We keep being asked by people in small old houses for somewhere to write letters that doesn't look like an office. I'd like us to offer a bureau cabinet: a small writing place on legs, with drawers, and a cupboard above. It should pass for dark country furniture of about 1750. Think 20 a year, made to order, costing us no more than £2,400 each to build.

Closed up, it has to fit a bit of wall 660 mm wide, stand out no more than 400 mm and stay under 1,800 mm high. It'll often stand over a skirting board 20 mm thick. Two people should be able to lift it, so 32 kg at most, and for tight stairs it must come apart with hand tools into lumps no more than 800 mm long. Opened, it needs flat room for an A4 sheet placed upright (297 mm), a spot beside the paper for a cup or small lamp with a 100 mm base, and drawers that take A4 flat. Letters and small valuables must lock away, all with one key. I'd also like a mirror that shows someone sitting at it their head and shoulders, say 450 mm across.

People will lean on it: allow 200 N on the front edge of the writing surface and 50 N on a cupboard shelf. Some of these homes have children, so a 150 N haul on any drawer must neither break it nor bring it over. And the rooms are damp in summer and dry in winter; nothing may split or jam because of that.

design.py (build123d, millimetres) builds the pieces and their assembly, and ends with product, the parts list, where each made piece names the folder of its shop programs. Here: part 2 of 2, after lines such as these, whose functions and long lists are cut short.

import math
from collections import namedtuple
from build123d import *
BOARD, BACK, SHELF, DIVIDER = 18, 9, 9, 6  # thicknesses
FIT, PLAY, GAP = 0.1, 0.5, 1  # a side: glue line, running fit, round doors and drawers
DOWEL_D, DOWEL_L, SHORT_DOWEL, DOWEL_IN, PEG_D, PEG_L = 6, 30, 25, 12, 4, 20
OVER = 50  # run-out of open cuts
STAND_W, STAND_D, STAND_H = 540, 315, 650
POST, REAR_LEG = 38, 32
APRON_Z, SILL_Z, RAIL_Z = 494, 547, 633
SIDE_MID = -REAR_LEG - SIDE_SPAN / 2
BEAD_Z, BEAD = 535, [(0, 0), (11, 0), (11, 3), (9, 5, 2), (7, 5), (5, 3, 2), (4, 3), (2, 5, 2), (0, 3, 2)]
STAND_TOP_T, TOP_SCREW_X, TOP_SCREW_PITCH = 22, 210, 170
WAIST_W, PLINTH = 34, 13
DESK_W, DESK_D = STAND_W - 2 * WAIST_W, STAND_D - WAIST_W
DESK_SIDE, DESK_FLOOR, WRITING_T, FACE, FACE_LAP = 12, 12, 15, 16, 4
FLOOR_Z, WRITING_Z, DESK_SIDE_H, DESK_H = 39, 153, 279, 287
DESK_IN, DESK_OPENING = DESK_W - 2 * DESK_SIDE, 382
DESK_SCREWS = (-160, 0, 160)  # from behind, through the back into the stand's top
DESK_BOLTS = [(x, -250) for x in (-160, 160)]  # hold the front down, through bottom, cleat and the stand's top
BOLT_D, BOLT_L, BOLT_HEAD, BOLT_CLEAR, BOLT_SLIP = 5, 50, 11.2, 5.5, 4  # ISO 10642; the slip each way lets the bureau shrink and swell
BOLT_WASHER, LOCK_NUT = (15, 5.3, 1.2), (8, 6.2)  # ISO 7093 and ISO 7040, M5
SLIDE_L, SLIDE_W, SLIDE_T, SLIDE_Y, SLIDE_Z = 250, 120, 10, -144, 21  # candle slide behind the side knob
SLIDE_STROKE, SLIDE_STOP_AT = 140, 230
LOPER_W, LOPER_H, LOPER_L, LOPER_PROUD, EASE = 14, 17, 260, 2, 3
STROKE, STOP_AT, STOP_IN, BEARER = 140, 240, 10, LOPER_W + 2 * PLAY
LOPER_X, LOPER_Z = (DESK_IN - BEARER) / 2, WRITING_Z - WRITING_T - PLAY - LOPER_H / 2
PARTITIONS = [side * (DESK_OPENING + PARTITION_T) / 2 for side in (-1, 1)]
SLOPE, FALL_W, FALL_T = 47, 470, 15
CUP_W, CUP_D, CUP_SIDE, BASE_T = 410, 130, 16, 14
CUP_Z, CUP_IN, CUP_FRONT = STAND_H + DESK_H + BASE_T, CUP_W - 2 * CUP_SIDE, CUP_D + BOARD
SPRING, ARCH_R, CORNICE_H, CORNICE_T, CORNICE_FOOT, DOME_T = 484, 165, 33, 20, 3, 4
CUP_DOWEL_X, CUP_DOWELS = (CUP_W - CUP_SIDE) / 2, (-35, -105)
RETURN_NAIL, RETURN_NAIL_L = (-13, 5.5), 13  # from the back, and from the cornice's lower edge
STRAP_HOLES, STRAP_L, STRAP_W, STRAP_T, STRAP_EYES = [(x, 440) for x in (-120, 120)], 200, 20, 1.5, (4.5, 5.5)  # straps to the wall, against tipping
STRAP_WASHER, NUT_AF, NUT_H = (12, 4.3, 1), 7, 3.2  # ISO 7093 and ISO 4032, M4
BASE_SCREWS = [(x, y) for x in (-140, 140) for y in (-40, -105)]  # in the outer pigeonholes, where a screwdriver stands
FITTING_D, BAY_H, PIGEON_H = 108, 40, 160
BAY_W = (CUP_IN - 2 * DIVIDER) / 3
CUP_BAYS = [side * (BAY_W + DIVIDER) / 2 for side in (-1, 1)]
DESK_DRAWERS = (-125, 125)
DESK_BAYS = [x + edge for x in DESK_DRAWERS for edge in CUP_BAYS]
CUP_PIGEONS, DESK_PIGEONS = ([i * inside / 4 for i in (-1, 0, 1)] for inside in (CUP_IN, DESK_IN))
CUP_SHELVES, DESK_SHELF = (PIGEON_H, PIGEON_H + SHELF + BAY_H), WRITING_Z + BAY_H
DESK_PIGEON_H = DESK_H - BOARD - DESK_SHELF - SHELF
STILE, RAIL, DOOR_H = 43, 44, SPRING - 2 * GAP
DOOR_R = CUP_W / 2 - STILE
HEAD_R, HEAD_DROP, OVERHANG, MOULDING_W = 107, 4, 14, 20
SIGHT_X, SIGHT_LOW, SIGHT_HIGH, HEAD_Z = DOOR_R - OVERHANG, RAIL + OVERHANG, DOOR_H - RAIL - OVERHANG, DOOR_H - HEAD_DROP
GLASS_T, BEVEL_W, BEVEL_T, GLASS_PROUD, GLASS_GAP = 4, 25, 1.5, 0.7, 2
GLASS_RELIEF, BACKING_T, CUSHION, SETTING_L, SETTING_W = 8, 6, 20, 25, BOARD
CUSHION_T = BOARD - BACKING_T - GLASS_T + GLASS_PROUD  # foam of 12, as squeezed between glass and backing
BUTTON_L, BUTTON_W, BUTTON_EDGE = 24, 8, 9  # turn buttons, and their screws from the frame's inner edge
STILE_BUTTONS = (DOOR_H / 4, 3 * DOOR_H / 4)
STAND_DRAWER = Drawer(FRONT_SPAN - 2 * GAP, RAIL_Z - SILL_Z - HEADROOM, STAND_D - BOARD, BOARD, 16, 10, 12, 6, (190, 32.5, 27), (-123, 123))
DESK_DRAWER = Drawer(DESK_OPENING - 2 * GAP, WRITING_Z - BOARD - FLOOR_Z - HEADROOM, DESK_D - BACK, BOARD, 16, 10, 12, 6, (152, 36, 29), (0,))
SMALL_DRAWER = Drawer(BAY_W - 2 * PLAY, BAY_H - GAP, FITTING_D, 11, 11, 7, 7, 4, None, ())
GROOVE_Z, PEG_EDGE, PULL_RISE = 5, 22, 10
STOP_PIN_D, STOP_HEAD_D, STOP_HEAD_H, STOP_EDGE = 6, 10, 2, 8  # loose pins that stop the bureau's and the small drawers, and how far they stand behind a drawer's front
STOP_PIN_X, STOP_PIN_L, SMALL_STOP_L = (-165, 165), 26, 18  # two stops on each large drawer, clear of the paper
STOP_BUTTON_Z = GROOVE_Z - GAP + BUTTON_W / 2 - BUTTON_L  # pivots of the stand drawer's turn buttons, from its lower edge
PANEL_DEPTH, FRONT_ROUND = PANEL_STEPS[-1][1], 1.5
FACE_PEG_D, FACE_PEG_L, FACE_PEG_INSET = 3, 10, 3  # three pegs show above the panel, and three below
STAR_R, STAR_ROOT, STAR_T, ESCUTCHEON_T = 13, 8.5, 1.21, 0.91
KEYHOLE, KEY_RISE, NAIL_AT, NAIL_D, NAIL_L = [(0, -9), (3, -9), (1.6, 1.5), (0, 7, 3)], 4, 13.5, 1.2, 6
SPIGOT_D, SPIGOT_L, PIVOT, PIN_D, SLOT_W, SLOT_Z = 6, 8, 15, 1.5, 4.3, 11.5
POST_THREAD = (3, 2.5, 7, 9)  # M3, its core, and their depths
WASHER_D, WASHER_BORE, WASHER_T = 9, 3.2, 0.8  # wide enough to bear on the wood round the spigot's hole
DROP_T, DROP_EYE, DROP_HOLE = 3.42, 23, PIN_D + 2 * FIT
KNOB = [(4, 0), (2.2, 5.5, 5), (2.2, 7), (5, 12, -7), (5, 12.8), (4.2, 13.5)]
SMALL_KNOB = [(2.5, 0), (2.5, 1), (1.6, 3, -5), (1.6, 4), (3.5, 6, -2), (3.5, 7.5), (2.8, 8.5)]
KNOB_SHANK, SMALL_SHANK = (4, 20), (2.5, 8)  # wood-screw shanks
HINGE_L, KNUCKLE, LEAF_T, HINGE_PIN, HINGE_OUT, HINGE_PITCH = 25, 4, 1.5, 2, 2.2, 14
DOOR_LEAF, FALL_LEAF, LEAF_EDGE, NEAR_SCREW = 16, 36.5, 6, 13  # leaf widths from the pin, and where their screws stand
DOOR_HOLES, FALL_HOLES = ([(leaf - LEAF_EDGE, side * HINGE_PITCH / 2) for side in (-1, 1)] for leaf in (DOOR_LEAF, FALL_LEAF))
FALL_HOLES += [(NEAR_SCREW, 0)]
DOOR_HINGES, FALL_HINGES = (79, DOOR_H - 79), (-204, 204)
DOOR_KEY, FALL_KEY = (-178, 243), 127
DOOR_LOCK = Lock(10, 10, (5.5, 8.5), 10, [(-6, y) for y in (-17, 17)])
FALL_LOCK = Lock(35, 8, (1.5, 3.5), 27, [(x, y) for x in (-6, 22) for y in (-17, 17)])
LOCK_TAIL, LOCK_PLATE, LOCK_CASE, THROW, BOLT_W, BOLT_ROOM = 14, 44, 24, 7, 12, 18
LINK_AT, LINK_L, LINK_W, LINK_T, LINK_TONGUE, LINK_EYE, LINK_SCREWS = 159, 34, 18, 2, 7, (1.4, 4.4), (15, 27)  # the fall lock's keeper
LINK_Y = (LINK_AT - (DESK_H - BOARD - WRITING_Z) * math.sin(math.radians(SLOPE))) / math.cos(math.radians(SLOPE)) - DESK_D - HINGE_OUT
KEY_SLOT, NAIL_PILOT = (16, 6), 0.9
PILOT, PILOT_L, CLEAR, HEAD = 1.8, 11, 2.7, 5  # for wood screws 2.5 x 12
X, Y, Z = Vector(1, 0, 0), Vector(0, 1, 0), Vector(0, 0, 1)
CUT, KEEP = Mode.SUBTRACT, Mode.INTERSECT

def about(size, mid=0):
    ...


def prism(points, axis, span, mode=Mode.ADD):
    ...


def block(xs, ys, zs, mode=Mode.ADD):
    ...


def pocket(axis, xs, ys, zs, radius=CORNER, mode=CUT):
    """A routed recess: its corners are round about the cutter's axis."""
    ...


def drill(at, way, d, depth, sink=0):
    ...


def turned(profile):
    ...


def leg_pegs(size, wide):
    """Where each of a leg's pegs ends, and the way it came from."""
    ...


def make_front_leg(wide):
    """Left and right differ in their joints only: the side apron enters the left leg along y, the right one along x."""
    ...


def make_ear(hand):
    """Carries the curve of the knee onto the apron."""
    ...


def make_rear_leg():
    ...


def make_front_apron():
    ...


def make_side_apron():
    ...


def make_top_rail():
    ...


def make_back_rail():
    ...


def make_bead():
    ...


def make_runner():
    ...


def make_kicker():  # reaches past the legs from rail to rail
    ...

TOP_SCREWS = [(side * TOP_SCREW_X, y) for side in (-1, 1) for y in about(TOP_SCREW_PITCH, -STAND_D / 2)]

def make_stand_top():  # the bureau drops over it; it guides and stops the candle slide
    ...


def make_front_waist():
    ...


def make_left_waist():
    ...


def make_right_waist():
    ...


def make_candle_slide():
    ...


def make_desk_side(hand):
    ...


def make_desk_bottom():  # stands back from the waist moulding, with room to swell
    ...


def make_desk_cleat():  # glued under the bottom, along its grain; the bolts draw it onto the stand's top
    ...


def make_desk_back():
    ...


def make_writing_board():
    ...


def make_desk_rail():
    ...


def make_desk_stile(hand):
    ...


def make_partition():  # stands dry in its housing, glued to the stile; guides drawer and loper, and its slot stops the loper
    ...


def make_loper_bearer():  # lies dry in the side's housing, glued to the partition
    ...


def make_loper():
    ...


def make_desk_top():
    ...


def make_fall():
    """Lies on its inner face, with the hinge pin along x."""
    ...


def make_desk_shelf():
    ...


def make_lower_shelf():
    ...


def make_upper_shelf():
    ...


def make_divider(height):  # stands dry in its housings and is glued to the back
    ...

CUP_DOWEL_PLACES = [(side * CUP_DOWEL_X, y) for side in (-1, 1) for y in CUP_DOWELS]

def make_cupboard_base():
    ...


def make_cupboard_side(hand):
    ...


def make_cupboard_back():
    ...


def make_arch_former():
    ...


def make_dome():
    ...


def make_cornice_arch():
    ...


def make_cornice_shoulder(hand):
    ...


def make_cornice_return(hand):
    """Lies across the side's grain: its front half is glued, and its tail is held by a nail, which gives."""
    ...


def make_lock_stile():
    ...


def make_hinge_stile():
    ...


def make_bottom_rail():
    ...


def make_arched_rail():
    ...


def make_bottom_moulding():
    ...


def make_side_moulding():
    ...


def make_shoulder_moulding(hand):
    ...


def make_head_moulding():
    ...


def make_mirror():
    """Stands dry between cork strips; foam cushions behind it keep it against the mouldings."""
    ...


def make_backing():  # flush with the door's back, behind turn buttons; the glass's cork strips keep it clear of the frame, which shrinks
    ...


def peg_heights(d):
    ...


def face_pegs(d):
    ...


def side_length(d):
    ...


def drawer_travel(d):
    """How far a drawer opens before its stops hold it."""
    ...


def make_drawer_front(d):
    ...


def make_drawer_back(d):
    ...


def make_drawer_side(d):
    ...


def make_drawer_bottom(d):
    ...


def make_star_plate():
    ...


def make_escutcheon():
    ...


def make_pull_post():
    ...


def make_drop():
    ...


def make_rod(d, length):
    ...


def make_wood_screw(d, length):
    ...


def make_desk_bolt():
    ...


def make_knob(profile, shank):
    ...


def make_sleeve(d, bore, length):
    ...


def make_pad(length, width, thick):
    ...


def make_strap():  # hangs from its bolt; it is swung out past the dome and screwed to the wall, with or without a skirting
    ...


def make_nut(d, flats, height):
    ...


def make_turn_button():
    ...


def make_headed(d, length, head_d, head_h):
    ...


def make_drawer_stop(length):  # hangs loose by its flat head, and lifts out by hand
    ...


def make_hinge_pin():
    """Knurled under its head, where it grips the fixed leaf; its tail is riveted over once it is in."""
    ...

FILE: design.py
def make_leaf(width, holes):
    """Half of a loose-pin hinge: the pin lies along z, the leaf's face at y = 0."""
    with BuildPart() as leaf:
        pocket("y", (-OVER, width), (0, LEAF_T), about(HINGE_L), EASE, Mode.ADD)
        block((-OVER, HINGE_OUT), (0, LEAF_T), about(HINGE_L), CUT)
        for z in (-HINGE_L / 2, 0):
            block((0, HINGE_OUT), (0, LEAF_T), (z, z + HINGE_L / 4))
            with Locations((0, 0, z + HINGE_L / 8)):
                Cylinder(KNUCKLE / 2, HINGE_L / 4)
        Hole(HINGE_PIN / 2 + 0.02)
        for x, z in holes:
            drill((x, 0, z), Y, CLEAR, LEAF_T, sink=HEAD)
    return leaf.part


def lock_case(d):
    """The key's pin is the z axis, the plate's face lies at z = 0, and the bolt shoots along x."""
    for wide, thick in ((LOCK_PLATE, LEAF_T), (LOCK_CASE, d.thick)):
        pocket("z", (-LOCK_TAIL, d.backset), about(wide), (0, thick), EASE, Mode.ADD)
    slot = (d.bolt[0] - FIT, d.bolt[1] + FIT)
    block((0, d.tip + THROW + PLAY), about(BOLT_W + 2 * FIT), slot, CUT)
    block((d.tip - 6 - THROW, d.tip - 2), about(BOLT_ROOM), slot, CUT)


def make_door_lock():  # screwed on the door's back
    with BuildPart() as lock:
        lock_case(DOOR_LOCK)
        drill((0, 0, 0), Z, KEY_SLOT[1], 4)
        for x, y in DOOR_LOCK.screws:
            drill((x, y, LEAF_T), -Z, CLEAR, LEAF_T, sink=HEAD)
    return lock.part


def make_fall_lock():  # let into the fall; the link enters through its plate, and the bolt passes through the link
    with BuildPart() as lock:
        lock_case(FALL_LOCK)
        drill((0, 0, FALL_LOCK.thick), -Z, KEY_SLOT[1], 4)
        block(about(LINK_T + 2 * GAP, LINK_AT - LINK_T / 2 - FALL_KEY), about(LINK_W + 2 * GAP), (0, LINK_TONGUE), CUT)
        for x, y in FALL_LOCK.screws:
            drill((x, y, 0), Z, CLEAR, LEAF_T, sink=HEAD)
    return lock.part


def make_bolt(d):
    with BuildPart() as bolt:
        block((d.tip - 6 - THROW, d.tip), about(BOLT_W), d.bolt)
        block((d.tip - 6 - THROW, d.tip - 2 - THROW), about(BOLT_ROOM - GAP), d.bolt)
    return bolt.part


def make_link():  # screwed under the desk's top; its tongue stands square to the shut fall
    def tongue(out, down):
        return tuple(Vector(-down, out).rotate(Axis.Z, SLOPE))[:2]

    with BuildPart() as link:
        heel = (-LINK_T * math.tan(math.radians(45 - SLOPE / 2)), -LINK_T)
        prism([(LINK_L, -LINK_T), (LINK_L, 0), (0, 0), tongue(LINK_TONGUE, 0), tongue(LINK_TONGUE, LINK_T), heel], "x", about(LINK_W))
        low, high = LINK_EYE
        prism([tongue(low, -GAP), tongue(high, -GAP), tongue(high, LINK_T + GAP), tongue(low, LINK_T + GAP)], "x", about(BOLT_W + 2 * PLAY), CUT)
        for y in LINK_SCREWS:
            drill((0, y, -LINK_T), Z, CLEAR, LINK_T, sink=HEAD)
    return link.part


def make_key():  # kept in the stand's drawer
    with BuildPart() as key:
        turned([(10, 0), (10, 4)])
        Hole(7)
        with Locations(Plane((27, 0, 2), z_dir=X)):
            Cylinder(2, 38)
        block((40, 45), (0, 9), (1, 3))
    return key.part


if __name__ == "__main__":
    SIDES = (-1, 1)
    FLAT, FLIP = Rot(90, 0, 0), Rot(180, 0, 0)  # FLAT stands a piece that lies on its back up, facing the front
    desk, cupboard = Pos(0, 0, STAND_H), Pos(0, 0, CUP_Z)
    front_corners = [Pos(-STAND_W / 2, -STAND_D), Pos(STAND_W / 2, -STAND_D) * Rot(0, 0, 90)]
    rear_corners = [Pos(-STAND_W / 2, 0) * Rot(0, 0, -90), Pos(STAND_W / 2, 0) * Rot(0, 0, 180)]
    legs = [(at, POST, wide) for at, wide in zip(front_corners, "yx")] + [(at, REAR_LEG, "xy") for at in rear_corners]
    ends = [Pos(side * STAND_W / 2, SIDE_MID) * Rot(0, 0, side * 90) for side in SIDES]
    fall = desk * Pos(0, -DESK_D - HINGE_OUT, WRITING_Z) * Rot(SLOPE, 0, 0)
    door = cupboard * Pos(0, -CUP_FRONT, GAP)
    face = door * FLAT
    lopers = [desk * Pos(side * LOPER_X, -DESK_D - LOPER_PROUD, LOPER_Z) * Rot(0, turn, 0) for side, turn in zip(SIDES, (0, 180))]
    slide = desk * Pos(DESK_W / 2 + PLINTH, SLIDE_Y, SLIDE_Z)
    stand_drawer, desk_drawer = Pos(0, -STAND_D, SILL_Z), desk * Pos(0, -DESK_D, FLOOR_Z)
    small_drawers = [desk * Pos(x, -BACK - FITTING_D, WRITING_Z) for x in DESK_DRAWERS]
    small_drawers += [cupboard * Pos(i * (BAY_W + DIVIDER), -BACK - FITTING_D, PIGEON_H + SHELF) for i in (-1, 0, 1)]
    large_drawers = [(stand_drawer, STAND_DRAWER), (desk_drawer, DESK_DRAWER)]
    pulls = [at * Pos(x, PANEL_DEPTH, d.height / 2 + PULL_RISE) * FLAT for at, d in large_drawers for x in d.pulls]
    pivots = [at * Pos(0, 0, STAR_T - SPIGOT_L + PIVOT) for at in pulls]
    large_stops = [desk_drawer * Pos(x, DESK_DRAWER.front + STOP_EDGE, WRITING_Z - FLOOR_Z - STOP_HEAD_H - FIT) for x in STOP_PIN_X]
    door_pins = [door * Pos(CUP_W / 2 + HINGE_OUT, BOARD - LEAF_T, z) for z in DOOR_HINGES]
    door_leaves = [pin * turn for turn in (Rot(0, 180, 0), Rot(0, 0, 180)) for pin in door_pins]
    fall_leaves = [fall * Rot(turn, 0, 0) * Plane((x, 0, 0), x_dir=Y, z_dir=way).location for turn, way in ((-SLOPE, -X), (0, X)) for x in FALL_HINGES]
    door_lock = door * Plane((DOOR_KEY[0], BOARD, DOOR_KEY[1]), x_dir=-X, z_dir=Y).location

    fall_lock, link = fall * Pos(0, FALL_KEY) * Rot(0, 0, 90), desk * Pos(0, LINK_Y, DESK_H - BOARD)
    escutcheons = [face * Pos(DOOR_KEY[0], DOOR_KEY[1] - KEY_RISE), fall * Pos(0, FALL_KEY - KEY_RISE, FALL_T)]
    strips = [(x, RAIL, 0) for x in about(DOOR_R)] + [(side * DOOR_R, DOOR_H / 2, -side * 90) for side in SIDES] + [(x, DOOR_H - RAIL, 180) for x in about(SIGHT_X + HEAD_R + 2 * OVERHANG)]
    cushions = [(side * (DOOR_R - CUSHION), z) for side in SIDES for z in STILE_BUTTONS] + [(0, RAIL + CUSHION), (0, HEAD_Z + HEAD_R + OVERHANG - CUSHION)]
    buttons = [(side * (DOOR_R + BUTTON_EDGE), z, -side * X) for side in SIDES for z in STILE_BUTTONS] + [(0, RAIL - BUTTON_EDGE, Z), (0, HEAD_Z + HEAD_R + OVERHANG + BUTTON_EDGE, -Z)]
    buttons = [door * Plane((x, BOARD, z), x_dir=way, z_dir=Y).location for x, z, way in buttons]
    buttons += [stand_drawer * Plane((x, BOARD, STOP_BUTTON_Z), x_dir=Z, z_dir=Y).location for x in STOP_PIN_X]  # behind the front apron
    straps = [cupboard * Pos(x, 0, z) * FLAT * FLIP for x, z in STRAP_HOLES]
    dowel, short_dowel, small_screw = make_rod(DOWEL_D, DOWEL_L), make_rod(DOWEL_D, SHORT_DOWEL), make_wood_screw(2.5, 12)

    def drawer_sides(at, d):
        return [at * Pos(side * d.width / 2, d.front - d.lap + side_length(d) / 2) * Rot(0, 0, side * 90) for side in SIDES]

    def copies(piece, places):
        return [place * piece for place in places]

    assembly = Compound(children=[
        front_corners[0] * make_front_leg("y"),  # Front leg-1
        front_corners[1] * make_front_leg("x"),  # Right front leg-1
        *copies(make_rear_leg(), rear_corners),  # Rear leg
        *copies(make_side_apron(), [at * Pos(0, 0, APRON_Z) for at in ends]),  # Side apron
        Pos(0, -STAND_D, APRON_Z) * make_front_apron(),  # Front apron-1
        Pos(0, -STAND_D, RAIL_Z) * make_top_rail(),  # Top rail-1
        Pos(0, 0, APRON_Z) * Rot(0, 0, 180) * make_back_rail(),  # Back rail-1
        *copies(short_dowel, [at * Plane(end + way * SHORT_DOWEL, z_dir=way).location for at, size, wide in legs for end, way in leg_pegs(size, wide)]),  # Leg peg
        *copies(make_ear(1), [at * Pos(POST, 0, APRON_Z) for at in front_corners]),  # Right ear
        *copies(make_ear(-1), [at * Pos(0, POST, APRON_Z) * Rot(0, 0, -90) for at in front_corners]),  # Left ear
        Pos(0, -STAND_D, BEAD_Z) * FLAT * make_bead(),  # Bead-1
        *copies(make_runner(), [at * Pos(0, BOARD, SILL_Z) for at in ends]),  # Runner
        *copies(make_kicker(), [Pos(0, -STAND_D / 2 - SIDE_MID) * at * Pos(0, BOARD, RAIL_Z) for at in ends]),  # Kicker
        desk * make_stand_top(),  # Stand top-1
        *copies(make_wood_screw(4, 35), [desk * Pos(x, y, STAND_TOP_T) for x, y in TOP_SCREWS]),  # Top screw
        Pos(DESK_W / 2, -DESK_D, STAND_H) * Rot(0, 0, 180) * make_front_waist(),  # Front waist-1
        Pos(-DESK_W / 2, -DESK_D, STAND_H) * Rot(0, 0, 90) * make_left_waist(),  # Left waist-1
        Pos(DESK_W / 2, 0, STAND_H) * Rot(0, 0, -90) * make_right_waist(),  # Right waist-1
        slide * make_candle_slide(),  # Candle slide-1
        desk * Pos(-DESK_IN / 2, 0) * make_desk_side(-1),  # Left desk side-1
        desk * Pos(DESK_IN / 2, 0) * make_desk_side(1),  # Right desk side-1

        *copies(make_wood_screw(4, 30), [desk * Pos(x, 0, STAND_TOP_T / 2) * FLAT * FLIP for x in DESK_SCREWS]),  # Desk screw
        desk * Pos(0, 0, FLOOR_Z - DESK_FLOOR) * make_desk_bottom(),  # Desk bottom-1
        desk * Pos(0, 0, STAND_TOP_T) * make_desk_cleat(),  # Desk cleat-1
        *copies(make_desk_bolt(), [desk * Pos(x, y, FLOOR_Z - PLAY) for x, y in DESK_BOLTS]),  # Desk bolt
        *copies(make_sleeve(*BOLT_WASHER), [desk * Pos(at) for at in DESK_BOLTS]),  # Desk washer
        *copies(make_nut(BOLT_D, *LOCK_NUT), [desk * Pos(x, y, -BOLT_WASHER[2]) * FLIP for x, y in DESK_BOLTS]),  # Desk nut
        desk * Pos(0, 0, WRITING_Z - WRITING_T) * make_writing_board(),  # Writing board-1
        desk * make_desk_back(),  # Desk back-1
        desk * Pos(0, 0, DESK_H - BOARD) * make_desk_top(),  # Desk top-1
        desk * Pos(0, -DESK_D, WRITING_Z - BOARD) * make_desk_rail(),  # Desk rail-1
        desk * Pos(-DESK_OPENING / 2, -DESK_D, FLOOR_Z) * make_desk_stile(-1),  # Left desk stile-1
        desk * Pos(DESK_OPENING / 2, -DESK_D, FLOOR_Z) * make_desk_stile(1),  # Right desk stile-1
        *copies(make_partition(), [desk * Pos(x, FACE - DESK_D, FLOOR_Z) for x in PARTITIONS]),  # Partition
        *copies(make_loper_bearer(), [Pos(0, LOPER_PROUD + FACE, -(LOPER_H + BEARER) / 2) * at for at in lopers]),  # Loper bearer
        *copies(make_loper(), lopers),  # Loper
        *copies(short_dowel, [at * Pos(LOPER_W / 2 - STOP_IN, STOP_AT) * Rot(0, -90, 0) for at in lopers] + [slide * Pos(-SLIDE_STOP_AT, 0, SLIDE_T / 2)]),  # Stop dowel
        *copies(make_knob(KNOB, KNOB_SHANK), [at * FLAT for at in lopers]),  # Loper knob
        fall * make_fall(),  # Fall-1
        desk * Pos(0, 0, DESK_SHELF) * make_desk_shelf(),  # Desk shelf-1
        *copies(make_divider(DESK_PIGEON_H), [desk * Pos(x, -BACK, DESK_SHELF + SHELF) for x in DESK_PIGEONS]),  # Desk divider
        *copies(make_divider(BAY_H), [desk * Pos(x, -BACK, WRITING_Z) for x in DESK_BAYS] + [cupboard * Pos(x, -BACK, PIGEON_H + SHELF) for x in CUP_BAYS]),  # Drawer divider
        desk * Pos(0, 0, DESK_H) * make_cupboard_base(),  # Cupboard base-1
        *copies(make_wood_screw(4, 25), [cupboard * Pos(at) for at in BASE_SCREWS]),  # Base screw
        *copies(dowel, [cupboard * Pos(x, y, DOWEL_L - BASE_T) for x, y in CUP_DOWEL_PLACES]),  # Cupboard dowel
        cupboard * Pos(-CUP_IN / 2, 0) * make_cupboard_side(-1),  # Left cupboard side-1
        cupboard * Pos(CUP_IN / 2, 0) * make_cupboard_side(1),  # Right cupboard side-1
        cupboard * Pos(0, 0, CUP_SHELVES[0]) * make_lower_shelf(),  # Lower shelf-1
        cupboard * Pos(0, 0, CUP_SHELVES[1]) * make_upper_shelf(),  # Upper shelf-1
        *copies(make_divider(PIGEON_H), [cupboard * Pos(x, -BACK) for x in CUP_PIGEONS]),  # Cupboard divider
        cupboard * make_cupboard_back(),  # Cupboard back-1
        *copies(make_strap(), straps),  # Wall strap
        *copies(make_sleeve(*STRAP_WASHER), [at * Pos(0, 0, z) for z in (-BACK, STRAP_T + STRAP_WASHER[2]) for at in straps]),  # Strap washer
        *copies(make_headed(4, 16, 8, 3.1), [at * Pos(0, 0, -BACK - STRAP_WASHER[2]) * FLIP for at in straps]),  # Strap screw
        *copies(make_nut(4, NUT_AF, NUT_H), [at * Pos(0, 0, STRAP_T + STRAP_WASHER[2]) for at in straps]),  # Strap nut
        cupboard * Pos(0, -CUP_FRONT, SPRING) * make_arch_former(),  # Arch former-1
        *copies(dowel, [cupboard * Pos(side * CUP_DOWEL_X, -CUP_D - DOWEL_IN, SPRING + CORNICE_H / 2) * FLAT for side in SIDES]),  # Former dowel
        cupboard * Pos(0, 0, SPRING) * make_dome(),  # Dome-1
        cupboard * Pos(0, -CUP_FRONT, SPRING) * FLAT * make_cornice_arch(),  # Cornice arch-1
        cupboard * Pos(-ARCH_R, -CUP_FRONT, SPRING) * FLAT * make_cornice_shoulder(-1),  # Left cornice shoulder-1
        cupboard * Pos(ARCH_R, -CUP_FRONT, SPRING) * FLAT * make_cornice_shoulder(1),  # Right cornice shoulder-1
        cupboard * Pos(-CUP_W / 2, 0, SPRING) * Rot(0, 0, -90) * FLAT * make_cornice_return(-1),  # Left cornice return-1
        cupboard * Pos(CUP_W / 2, 0, SPRING) * Rot(0, 0, 90) * FLAT * make_cornice_return(1),  # Right cornice return-1
        door * Pos(-CUP_W / 2, 0) * make_lock_stile(),  # Lock stile-1
        door * Pos(CUP_W / 2, 0) * make_hinge_stile(),  # Hinge stile-1
        door * make_bottom_rail(),  # Bottom rail-1
        door * Pos(0, 0, DOOR_H - RAIL) * make_arched_rail(),  # Arched rail-1
        face * Pos(SIGHT_X, SIGHT_LOW) * Rot(0, 0, 180) * make_bottom_moulding(),  # Bottom moulding-1
        *copies(make_side_moulding(), [face * Pos(-SIGHT_X, SIGHT_LOW) * Rot(0, 0, 90), face * Pos(SIGHT_X, SIGHT_HIGH) * Rot(0, 0, -90)]),  # Side moulding
        face * Pos(-SIGHT_X, SIGHT_HIGH) * make_shoulder_moulding(-1),  # Left shoulder moulding-1
        face * Pos(HEAD_R, SIGHT_HIGH) * make_shoulder_moulding(1),  # Right shoulder moulding-1
        face * Pos(0, HEAD_Z) * make_head_moulding(),  # Head moulding-1
        door * Pos(0, -GLASS_PROUD, SIGHT_LOW) * make_mirror(),  # Mirror-1
        *copies(make_pad(SETTING_L, SETTING_W, GLASS_GAP), [door * Pos(x, SETTING_W / 2, z) * Rot(0, turn, 0) for x, z, turn in strips]),  # Setting strip
        *copies(make_pad(CUSHION, CUSHION, CUSHION_T), [door * Pos(x, GLASS_T - GLASS_PROUD, z) * FLAT * FLIP for x, z in cushions]),  # Cushion
        door * Pos(0, BOARD - BACKING_T, SIGHT_LOW) * make_backing(),  # Backing-1
        *copies(make_turn_button(), buttons),  # Turn button
        *copies(small_screw, [at * Pos(0, 0, LEAF_T) for at in buttons]),  # Button screw
        stand_drawer * make_drawer_front(STAND_DRAWER),  # Stand drawer front-1
        *copies(make_drawer_side(STAND_DRAWER), drawer_sides(stand_drawer, STAND_DRAWER)),  # Stand drawer side
        stand_drawer * Pos(0, STAND_DRAWER.depth) * Rot(0, 0, 180) * make_drawer_back(STAND_DRAWER),  # Stand drawer back-1
        stand_drawer * Pos(0, STAND_DRAWER.front, GROOVE_Z) * make_drawer_bottom(STAND_DRAWER),  # Stand drawer bottom-1
        desk_drawer * make_drawer_front(DESK_DRAWER),  # Desk drawer front-1
        *copies(make_drawer_side(DESK_DRAWER), drawer_sides(desk_drawer, DESK_DRAWER)),  # Desk drawer side
        desk_drawer * Pos(0, DESK_DRAWER.depth) * Rot(0, 0, 180) * make_drawer_back(DESK_DRAWER),  # Desk drawer back-1
        desk_drawer * Pos(0, DESK_DRAWER.front, GROOVE_Z) * make_drawer_bottom(DESK_DRAWER),  # Desk drawer bottom-1
        *copies(make_rod(PEG_D, PEG_L), [side * Pos(x, 0, z) * FLAT for at, d in large_drawers for side in drawer_sides(at, d) for x in about(side_length(d) - d.lap) for z in peg_heights(d)]),  # Peg
        *copies(make_rod(FACE_PEG_D, FACE_PEG_L), [at * Pos(x, 0, z) * FLAT for at, d in large_drawers for x, z in face_pegs(d)]),  # Face peg
        *copies(make_drawer_front(SMALL_DRAWER), small_drawers),  # Small drawer front
        *copies(make_drawer_side(SMALL_DRAWER), [side for at in small_drawers for side in drawer_sides(at, SMALL_DRAWER)]),  # Small drawer side
        *copies(make_drawer_back(SMALL_DRAWER), [at * Pos(0, SMALL_DRAWER.depth) * Rot(0, 0, 180) for at in small_drawers]),  # Small drawer back
        *copies(make_drawer_bottom(SMALL_DRAWER), [at * Pos(0, SMALL_DRAWER.front, GROOVE_Z) for at in small_drawers]),  # Small drawer bottom
        *copies(make_drawer_stop(STOP_PIN_L), large_stops),  # Drawer stop
        *copies(make_drawer_stop(SMALL_STOP_L), [at * Pos(0, SMALL_DRAWER.front + STOP_EDGE, BAY_H + SHELF) for at in small_drawers]),  # Small drawer stop
        *copies(make_knob(SMALL_KNOB, SMALL_SHANK), [at * Pos(0, 0, SMALL_DRAWER.height / 2) * FLAT for at in small_drawers] + [slide * Rot(0, 90, 0)]),  # Small knob
        *copies(make_star_plate(), pulls),  # Star plate
        *copies(make_pull_post(), [at * Pos(0, 0, -PIVOT) for at in pivots]),  # Pull post
        *copies(make_drop(), [at * Pos(0, -DROP_EYE, -DROP_T / 2) for at in pivots]),  # Drop
        *copies(make_rod(PIN_D, 8), [at * Rot(0, 90, 0) * Pos(0, 0, 4) for at in pivots]),  # Drop pin
        *copies(make_sleeve(WASHER_D, WASHER_BORE, WASHER_T), [at * Pos(0, 0, PANEL_DEPTH - BOARD) for at in pulls]),  # Washer
        *copies(make_headed(3, 10, 5.6, 2.4), [at * Pos(0, 0, PANEL_DEPTH - BOARD - WASHER_T) * FLIP for at in pulls]),  # Pull screw
        *copies(make_escutcheon(), escutcheons),  # Escutcheon
        *copies(make_headed(NAIL_D, NAIL_L, 2.8, 1), [at * Pos(0, y, ESCUTCHEON_T) for at in escutcheons for y in (-NAIL_AT, NAIL_AT)]),  # Nail
        *copies(make_headed(NAIL_D, RETURN_NAIL_L, 2.8, 1), [cupboard * Pos(side * (CUP_W / 2 + CORNICE_FOOT), RETURN_NAIL[0], SPRING + RETURN_NAIL[1]) * Rot(0, side * 90, 0) for side in SIDES]),  # Cornice nail
        *copies(make_leaf(DOOR_LEAF, DOOR_HOLES), door_leaves),  # Door leaf

        *copies(make_leaf(FALL_LEAF, FALL_HOLES), fall_leaves),  # Fall leaf
        *copies(make_hinge_pin(), [at * Pos(0, 0, HINGE_L / 2) for at in door_pins + fall_leaves[2:]]),  # Hinge pin
        *copies(small_screw, [at * Pos(x, 0, z) * FLAT for leaves, holes in ((door_leaves, DOOR_HOLES), (fall_leaves, FALL_HOLES)) for at in leaves for x, z in holes]),  # Hinge screw
        door_lock * make_door_lock(),  # Door lock-1
        door_lock * make_bolt(DOOR_LOCK),  # Door bolt-1
        fall_lock * make_fall_lock(),  # Fall lock-1
        fall_lock * make_bolt(FALL_LOCK),  # Fall bolt-1
        link * make_link(),  # Lock link-1
        *copies(small_screw, [door_lock * Pos(x, y, LEAF_T) for x, y in DOOR_LOCK.screws] + [fall_lock * Pos(at) * FLIP for at in FALL_LOCK.screws] + [link * Pos(0, y, -LINK_T) * FLIP for y in LINK_SCREWS]),  # Lock screw
        stand_drawer * Pos(0, STAND_D / 4, GROOVE_Z + STAND_DRAWER.floor) * make_key(),  # Key-1
    ])

    def each(name, *numbers):
        return [f"{name}-{i}" for i in numbers or [1]]

    def ones(*names):
        return [f"{name}-1" for name in names]

    def glue(copy, *others):
        return [[copy, other, "glue"] for other in others]

    def put(names, way=None, travel=OVER):
        return {"put": names, "from": way, "travel": travel} if way is not None else {"put": names}

    def group(name, steps, way=None, travel=OVER):
        return [{"group": name, "steps": steps}, put(["@" + name], way, travel)]

    def slides(name, travel, way=-Y, on="frame", **words):
        return {"name": name, "type": "slide", "on": on, "moves": name, "at": spots[name].position, "axis": way, "range": [0, travel], **words}

    STAIN = "#46220f oak"  # quarter-sawn; boards over 200 wide are edge-joined
    OAK = ["Front leg", "Right front leg", "Rear leg", "Side apron", "Front apron", "Top rail", "Back rail", "Right ear", "Left ear", "Bead", "Runner", "Kicker",
           "Front waist", "Left waist", "Right waist", "Candle slide", "Desk top", "Desk rail", "Left desk stile", "Right desk stile",
           "Left desk side", "Right desk side", "Desk bottom", "Desk cleat", "Writing board", "Desk shelf", "Desk divider", "Drawer divider", "Cupboard divider",
           "Loper bearer", "Loper", "Fall", "Cupboard base", "Left cupboard side", "Right cupboard side", "Lower shelf", "Upper shelf",
           "Cornice arch", "Left cornice shoulder", "Right cornice shoulder", "Left cornice return", "Right cornice return",
           "Lock stile", "Hinge stile", "Bottom rail", "Arched rail", "Bottom moulding", "Side moulding",
           "Left shoulder moulding", "Right shoulder moulding", "Head moulding",
           *(f"{size} drawer {part}" for size in ("Stand", "Desk", "Small") for part in ("front", "side", "back"))]
    PLYWOOD = ["Stand top", "Partition", "Desk back", "Cupboard back", "Arch former", "Dome", "Backing",  # oak-faced
               *(f"{size} drawer bottom" for size in ("Stand", "Desk", "Small"))]
    MADE = [(OAK, "oak", STAIN), (PLYWOOD, "plywood", STAIN), (["Star plate", "Escutcheon", "Drop"], "brass C260", "brass"), (["Pull post"], "brass C360", "brass")]
    pieces = {name: {"folder": name.lower().replace(" ", "_"), "material": material, "finish": finish} for names, material, finish in MADE for name in names}
    pieces["Pull post"]["threads"] = [{"male": False, "d": POST_THREAD[0], "pitch": 0.5, "from": [0, 0, 0], "to": [0, 0, POST_THREAD[2]]}]
    BRASS, BEECH = {"material": "brass", "finish": "brass"}, {"material": "beech", "finish": "beech"}
    STAINLESS = {"material": "stainless steel 304", "finish": "steel"}
    pieces |= {
        **{name: {"bought": "beech dowel 6 x 30", **BEECH} for name in ("Cupboard dowel", "Former dowel")},
        **{name: {"bought": "fluted beech dowel 6 x 25", **BEECH} for name in ("Stop dowel", "Leg peg")},
        **{name: {"bought": f"brass screw-in knob {2 * max(p[0] for p in profile):g}, wood-screw shank {d} x {length}", **BRASS,
                  "threads": [{"male": True, "d": d, "pitch": -0.45 * d, "from": [0, 0, 0], "to": [0, 0, -length]}]}
           for name, profile, (d, length) in (("Loper knob", KNOB, KNOB_SHANK), ("Small knob", SMALL_KNOB, SMALL_SHANK))},
        **{name: {"bought": "WOOD 2.5x12", **BRASS} for name in ("Hinge screw", "Lock screw", "Button screw")},
        **{name: {"bought": "brass cupboard lock, 10 to pin", **BRASS} for name in ("Door lock", "Door bolt")},
        **{name: {"bought": "brass flush link-plate desk lock, 35 to pin", **BRASS} for name in ("Fall lock", "Fall bolt")},
        "Lock link": {"bought": "sloping brass link plate, sold with the desk lock", **BRASS},
        "Key": {"bought": "brass key for both locks", **BRASS},
        "Peg": {"bought": "beech dowel 4 x 20", **BEECH},
        "Face peg": {"bought": "oak dowel 3 x 10", "material": "oak", "finish": "#6b4018 oak"},
        "Top screw": {"bought": "WOOD 4x35", **BRASS},
        "Desk screw": {"bought": "WOOD 4x30", **BRASS},
        "Desk bolt": {"bought": "ISO10642 M5x50", **STAINLESS},

        "Desk washer": {"bought": "large washer ISO 7093, 5.3 x 15 x 1.2", **STAINLESS},
        "Desk nut": {"bought": "ISO7040 M5", **STAINLESS},
        "Base screw": {"bought": "WOOD 4x25", **BRASS},
        "Wall strap": {"bought": "anti-tip strap of webbing 20 x 200 with two eyelets, 600 N, packed with its wall screw 5 x 50 and plug", "material": "fabric", "finish": "black fabric"},
        "Strap washer": {"bought": "large washer ISO 7093, 4.3 x 12 x 1", **BRASS},
        "Strap screw": {"bought": "ISO7045 M4x16", **BRASS},
        "Strap nut": {"bought": "ISO4032 M4", **BRASS},
        "Turn button": {"bought": "turn button 24, half-hard brass", **BRASS},
        "Cushion": {"bought": "self-adhesive foam pad 20 x 20 x 12", "material": "foam", "finish": "black rubber"},
        "Setting strip": {"bought": "self-adhesive cork glazing strip 25 x 18 x 2", "material": "cork", "finish": "cork"},
        "Pull screw": {"bought": "ISO7045 M3x10", **BRASS},
        "Washer": {"bought": "large washer ISO 7093, 3.2 x 9 x 0.8", **BRASS},
        "Drop pin": {"bought": "spring pin ISO 8752 1.5 x 8", "material": "stainless steel 304", "finish": "steel"},
        "Nail": {"bought": "brass escutcheon nail 1.2 x 6", **BRASS},
        "Cornice nail": {"bought": "brass escutcheon nail 1.2 x 13", **BRASS},
        "Door leaf": {"bought": "leaf of a loose-pin brass butt hinge 25 x 32", **BRASS},
        "Fall leaf": {"bought": "leaf of a loose-pin brass backflap hinge 25 x 73", **BRASS},
        "Hinge pin": {"bought": "brass hinge pin 2 x 27, for riveting", **BRASS},
        "Drawer stop": {"bought": "brass clevis pin 6 x 26", **BRASS},
        "Small drawer stop": {"bought": "brass clevis pin 6 x 18", **BRASS},
        "Mirror": {"bought": "bevelled mirror glass 4 mm, cut to shape", "material": "glass", "finish": "silver", "grams": 1600},
    }

    # Drawers: kind, number, sizes, and what stops it when shut
    DRAWERS = {"stand drawer": ("Stand", 1, STAND_DRAWER, "Back rail-1"), "desk drawer": ("Desk", 1, DESK_DRAWER, "Desk back-1"),
               **{f"small drawer {i}": ("Small", i, SMALL_DRAWER, "Desk back-1" if i < 3 else "Cupboard back-1") for i in range(1, 6)}}
    PULLS = {"stand drawer": (1, 2), "desk drawer": (3,)}
    spots = {**dict(zip(DRAWERS, [stand_drawer, desk_drawer, *small_drawers])), "left loper": lopers[0], "right loper": lopers[1],
             "candle slide": slide, "door bolt": door_lock, "fall bolt": fall_lock}
    up_fall, off_fall = Y.rotate(Axis.X, SLOPE), Z.rotate(Axis.X, SLOPE)
    FALL_OPEN, DOOR_OPEN = 180 - SLOPE + 0.2, 193.5
    fall_free = {"left loper": STROKE, "right loper": STROKE}
    mouldings = ones("Bottom moulding", "Side moulding", "Left shoulder moulding", "Head moulding", "Right shoulder moulding") + ["Side moulding-2"]
    cornice = ones("Cornice arch", "Left cornice shoulder", "Right cornice shoulder")
    front_legs = ones("Front leg", "Right front leg")
    six = range(1, 7)
    glazing = [copy for name in ("Setting strip", "Cushion", "Turn button", "Button screw") for copy in each(name, *six)]
    bodies = {
        "frame": [],
        "door": [*ones("Lock stile", "Hinge stile", "Bottom rail", "Arched rail", "Mirror", "Backing", "Door lock", "Escutcheon"), *mouldings,
                 *glazing, *each("Door leaf", 3, 4), *each("Hinge screw", 5, 6, 7, 8), *each("Lock screw", 1, 2), *each("Nail", 1, 2)],
        "fall": [*ones("Fall", "Fall lock"), "Escutcheon-2", *each("Fall leaf", 3, 4), *each("Hinge screw", *range(15, 21)), *each("Lock screw", 3, 4, 5, 6), *each("Nail", 3, 4)],
        "door bolt": ["Door bolt-1"], "fall bolt": ["Fall bolt-1"], "candle slide": ["Candle slide-1", "Small knob-6", "Stop dowel-3"],
        **{f"{hand} loper": [f"Loper-{i}", f"Stop dowel-{i}", f"Loper knob-{i}"] for i, hand in ((1, "left"), (2, "right"))},
        **{f"drop {i}": [f"Drop-{i}"] for i in (1, 2, 3)},
    }
    joints = [
        {"name": "door", "type": "hinge", "on": "frame", "moves": "door", "at": door_pins[0].position, "axis": Z, "range": [0, DOOR_OPEN]},
        {"name": "fall", "type": "hinge", "on": "frame", "moves": "fall", "at": fall.position, "axis": X, "range": [0, FALL_OPEN], "after": fall_free, "holds_by": "hand"},
        slides("door bolt", THROW, -X, "door"), slides("fall bolt", THROW, up_fall, "fall"),  # the key throws each, and a lever holds it at both ends
        slides("left loper", STROKE), slides("right loper", STROKE), slides("candle slide", SLIDE_STROKE, X),
    ]
    stops = [{"joint": "door", "at": 0, "between": ones("Lock stile", "Left cupboard side")},
             {"joint": "door", "at": DOOR_OPEN, "between": ones("Hinge stile", "Right cupboard side")},
             {"joint": "fall", "at": 0, "between": ones("Fall", "Left desk side")},
             {"joint": "fall", "at": FALL_OPEN, "between": ones("Fall", "Loper")},
             {"joint": "candle slide", "at": 0, "between": ones("Candle slide", "Stand top")},
             {"joint": "candle slide", "at": SLIDE_STROKE, "between": ["Stop dowel-3", "Stand top-1"]}]
    joins = [  # no glue joins one tier to the next: three screws and two bolts hold the bureau on the stand, and four screws the cupboard on the bureau
        *glue("Bead-1", "Front apron-1"),
        *glue("Front waist-1", "Top rail-1", "Stand top-1"), *glue("Desk rail-1", "Writing board-1"), *glue("Desk cleat-1", "Desk bottom-1"),
        *glue("Desk back-1", "Desk top-1", *each("Drawer divider", 1, 2, 3, 4), *each("Desk divider", 1, 2, 3)),
        *glue("Cupboard back-1", *each("Drawer divider", 5, 6), *each("Cupboard divider", 1, 2, 3)), *glue("Cupboard base-1", *each("Cupboard dowel", 1, 2, 3, 4)),
        *glue("Dome-1", "Arch former-1", "Cupboard back-1"), *glue("Arch former-1", *cornice, *each("Former dowel", 1, 2)),
        *glue("Lock stile-1", "Bottom rail-1", "Arched rail-1", "Side moulding-1", "Setting strip-3"),
        *glue("Hinge stile-1", "Bottom rail-1", "Arched rail-1", "Side moulding-2", "Setting strip-4"),
        *glue("Arched rail-1", *mouldings[2:5], *each("Setting strip", 5, 6)), *glue("Bottom rail-1", "Bottom moulding-1", *each("Setting strip", 1, 2)),
        *glue("Backing-1", *each("Cushion", *six)),
        *([f"Stop dowel-{i}", slider, "press"] for i, slider in enumerate(("Loper-1", "Loper-2", "Candle slide-1"), 1)),
        *([f"Hinge pin-{i}", leaf, "press"] for i, leaf in enumerate(each("Door leaf", 1, 2) + each("Fall leaf", 1, 2), 1)),
        *([f"Nail-{i}", "Lock stile-1" if i < 3 else "Fall-1", "press"] for i in (1, 2, 3, 4)),  # nailed into pilot holes
        ["Key-1", "Stand drawer bottom-1", "rests"],
        *([f"Drawer stop-{i}", "Writing board-1", "rests"] for i in (1, 2)),
        *([f"Small drawer stop-{i}", "Desk shelf-1" if i < 3 else "Upper shelf-1", "rests"] for i in (1, 2, 3, 4, 5)),
    ]
    for i, hand in ((1, "Left"), (2, "Right")):
        joins += [
            *glue(front_legs[i - 1], f"Side apron-{i}", "Front apron-1", "Top rail-1", f"Left ear-{i}", f"Right ear-{i}", *each("Leg peg", *range(3 * i - 2, 3 * i + 1))),
            *glue(f"Rear leg-{i}", f"Side apron-{i}", "Back rail-1", *each("Leg peg", *range(4 * i + 3, 4 * i + 7))),
            *glue(f"Side apron-{i}", f"Runner-{i}", f"Kicker-{i}", f"{hand} waist-1"),
            *glue(f"{hand} desk side-1", *ones("Desk bottom", "Writing board", "Desk shelf", "Desk top", "Desk back", f"{hand} desk stile")),
            *glue(f"{hand} desk stile-1", "Writing board-1", f"Partition-{i}"), *glue(f"Partition-{i}", f"Loper bearer-{i}"),
            *glue(f"{hand} cupboard side-1", *ones("Lower shelf", "Upper shelf", "Cupboard back", "Arch former"), f"Former dowel-{i}",
                  f"{hand} cornice return-1", *each("Cupboard dowel", 2 * i - 1, 2 * i)),
            [f"Cornice nail-{i}", f"{hand} cupboard side-1", "press"],
        ]
        stops += [{"joint": f"{hand.lower()} loper", "at": at, "between": [f"Stop dowel-{i}", f"Partition-{i}"]} for at in (0, STROKE)]

    def stand_end(i, inward):
        return [put([front_legs[i - 1]]), put([f"Side apron-{i}"], Y), put([f"Rear leg-{i}"], Y), put([f"Kicker-{i}"], inward, 2 * OVER)]

    order = [
        *group("left end", stand_end(1, X)), put(ones("Front apron", "Top rail", "Back rail"), X), *group("right end", stand_end(2, -X), X),
        put(each("Leg peg", 1, 2, 9, 10), X), put(each("Leg peg", 5, 6, 11, 12), -X), put(each("Leg peg", 3, 4), Y), put(each("Leg peg", 7, 8, 13, 14), -Y),
        put(["Runner-1"], X, 2 * OVER), put(["Runner-2"], -X, 2 * OVER),
        put(["Right ear-1", "Left ear-2", "Bead-1"], -Y), put(["Left ear-1"], -X), put(["Right ear-2"], X),
        put(["Stand top-1"], Z), put(each("Top screw", 1, 2, 3, 4), Z), put(["Left waist-1"], -X), put(["Right waist-1"], X), put(["Front waist-1"], -Y),
        put(["Candle slide-1"], X, DESK_D), put(["Small knob-6"], X), put(["Stop dowel-3"], Z),
        *group("bureau", [
            put(["Left desk side-1"]), put(ones("Desk bottom", "Writing board", "Desk shelf"), X), put(["Right desk side-1"], X),
            put(ones("Left desk stile", "Right desk stile"), -Y), put(["Desk rail-1"], -Y),
            *(step for i in (1, 2) for step in group(f"loper guide {i}", [put([f"Partition-{i}"]), put([f"Loper bearer-{i}"], X * SIDES[i - 1])], Y, DESK_D)),
            put(each("Loper", 1, 2), -Y, DESK_D), put(each("Loper knob", 1, 2), -Y), put(["Stop dowel-1"], X), put(["Stop dowel-2"], -X),
            put(each("Fall leaf", 1, 2), Z), put(each("Hinge screw", *range(9, 15)), Z),
            *group("top", [put(["Desk top-1"]), put(["Lock link-1"], -Z), put(each("Lock screw", 7, 8), -Z)], Z),
            put(each("Drawer divider", 1, 2, 3, 4) + each("Desk divider", 1, 2, 3), Y, CUP_D), put(["Desk back-1"], Y), put(["Desk cleat-1"], -Z)], Z),
        put(each("Desk screw", 1, 2, 3), Y), put(each("Desk bolt", 1, 2), Z, BOLT_L + GAP), put(each("Desk washer", 1, 2), -Z), put(each("Desk nut", 1, 2), -Z),
        *group("cupboard", [
            put(["Left cupboard side-1"]), put(ones("Lower shelf", "Upper shelf"), X), put(["Right cupboard side-1"], X),
            put(each("Cupboard dowel", 1, 2, 3, 4), -Z), put(["Cupboard base-1"], -Z),
            put(each("Cupboard divider", 1, 2, 3) + each("Drawer divider", 5, 6), Y, CUP_D), put(["Cupboard back-1"], Y), put(each("Former dowel", 1, 2), -Y),
            put(["Arch former-1"], -Y), put(["Dome-1"], Z, DESK_D), *(put([copy], -Y) for copy in cornice),
            put(["Left cornice return-1"], -X), put(["Right cornice return-1"], X), put(["Cornice nail-1"], -X), put(["Cornice nail-2"], X),
            put(each("Door leaf", 1, 2), -Y), put(each("Hinge screw", 1, 2, 3, 4), -Y)], Z),
        put(each("Base screw", 1, 2, 3, 4), Z),
        put(each("Strap washer", 1, 2), -Y), put(each("Strap screw", 1, 2), -Y), put(each("Wall strap", 1, 2), Y), put(each("Strap washer", 3, 4), Y), put(each("Strap nut", 1, 2), Y),
    ]
    for k, (name, (size, i, d, stop)) in enumerate(DRAWERS.items()):
        front, back, bottom = (f"{size} drawer {part}-{i}" for part in ("front", "back", "bottom"))
        sides = each(f"{size} drawer side", 2 * i - 1, 2 * i)
        steps = [put([bottom]), put([front], -Y), put([back], Y), put(sides[:1], -X), put(sides[1:], X)]
        joins += glue(front, *sides) + glue(back, *sides, bottom)
        if d.panel:
            pegs, numbers = each("Peg", *range(8 * k + 1, 8 * k + 9)), PULLS[name]
            face_pins = each("Face peg", *range(6 * k + 1, 6 * k + 7))
            steps += [put(pegs[:4], -X), put(pegs[4:], X), put(face_pins, -Y), put(each("Star plate", *numbers), -Y), put(each("Pull post", *numbers), -Y),
                      put(each("Washer", *numbers), Y), put(each("Pull screw", *numbers), Y), put(each("Drop", *numbers), -Y), put(each("Drop pin", *numbers), X, 12)]
            joins += glue(sides[0], *pegs[:4]) + glue(sides[1], *pegs[4:]) + glue(front, *pegs[2:6], *face_pins) + glue(back, *pegs[:2], *pegs[6:])
            joins += [[f"Drop pin-{n}", f"Pull post-{n}", "press"] for n in numbers]
            joins += [[f"Pull screw-{n}", f"Pull post-{n}", "glue"] for n in numbers]  # thread lock
            steps += [put(["Key-1"], Z, 2 * OVER)] * (size == "Stand")
            after = {}
        else:
            steps += [put([f"Small knob-{i}"], -Y)]
            after = {"after": {**fall_free, "fall": FALL_OPEN} if i < 3 else {"door": 110}}
        holders = {"Stand": each("Turn button", 7, 8), "Desk": each("Drawer stop", 1, 2)}.get(size, [f"Small drawer stop-{i}"])
        bodies[name] = [copy for step in steps for copy in step["put"] if not copy.startswith("Drop-")]
        joints += [slides(name, drawer_travel(d), **after)]
        joints += [{"name": f"drop {n}", "type": "hinge", "on": name, "moves": f"drop {n}", "at": pivots[n - 1].position, "axis": -X, "range": [-12, 175], "holds_by": "hand"}
                   for n in PULLS.get(name, ())]
        stops += [{"joint": name, "at": 0, "between": [back, stop]},
                  {"joint": name, "at": drawer_travel(d), "between": [holders[0], back]}]
        order += group(name, steps, -Y, STAND_D + OVER)
        order += [put(holders, Y), put(each("Button screw", 7, 8), Y)] if size == "Stand" else [put(holders, Z)]
    order += [
        *group("fall", [
            put(["Fall-1"]), put(each("Fall leaf", 3, 4), -off_fall), put(ones("Fall lock", "Fall bolt"), -off_fall),
            put(each("Hinge screw", *range(15, 21)) + each("Lock screw", 3, 4, 5, 6), -off_fall), put(["Escutcheon-2"], off_fall), put(each("Nail", 3, 4), off_fall)], off_fall),
        put(each("Hinge pin", 3, 4), X, 30),
        *group("door", [
            put(["Lock stile-1"]), put(ones("Bottom rail", "Arched rail"), X), put(["Hinge stile-1"], X), *(put([copy], -Y) for copy in mouldings),
            put(each("Setting strip", *six), Y), put(["Mirror-1"], Y), *group("backing", [put(["Backing-1"]), put(each("Cushion", *six), -Y)], Y),
            put(each("Turn button", *six), Y), put(each("Button screw", *six), Y), put(each("Door leaf", 3, 4), Y), put(ones("Door lock", "Door bolt"), Y),
            put(each("Hinge screw", 5, 6, 7, 8) + each("Lock screw", 1, 2), Y), put(["Escutcheon-1"], -Y), put(each("Nail", 1, 2), -Y)], -Y),
        put(each("Hinge pin", 1, 2), Z, 30),
    ]

    # It stands on its legs; our fitters tie it to the wall by the two straps before anyone uses it
    product = {
        "name": "Oak bureau cabinet on stand", "yearly": 20, "pieces": pieces, "bodies": bodies, "joins": joins, "joints": joints, "stops": stops, "order": order,
        "carries": [{"on": ["Fall-1"], "newtons": 200}, {"on": ["Upper shelf-1"], "newtons": 50}],
        "spec": {"size": [590, 350, 1630], "grams": 25000,
                 "loads": [{"on": "Loper knob-1", "newtons": 100, "way": -Y}, {"on": "Pull post-3", "newtons": 150, "way": -Y}, {"on": "Lock stile-1", "newtons": 100, "way": -Z}]},
        "show": [{"move": {"desk drawer": 150, "drop 3": 60}, "seconds": 0.8},
                 {"move": {"desk drawer": 0, "drop 3": 0, **fall_free}, "seconds": 0.8},
                 {"move": {"fall": FALL_OPEN}, "seconds": 1.4},
                 {"move": {"door": 110}, "seconds": 1.2},
                 {"move": {"small drawer 2": 70, "small drawer 4": 70, "candle slide": 130}, "seconds": 0.9},
                 {"move": {"stand drawer": 170, "drop 1": 60, "drop 2": 60}, "seconds": 0.9}],
    }
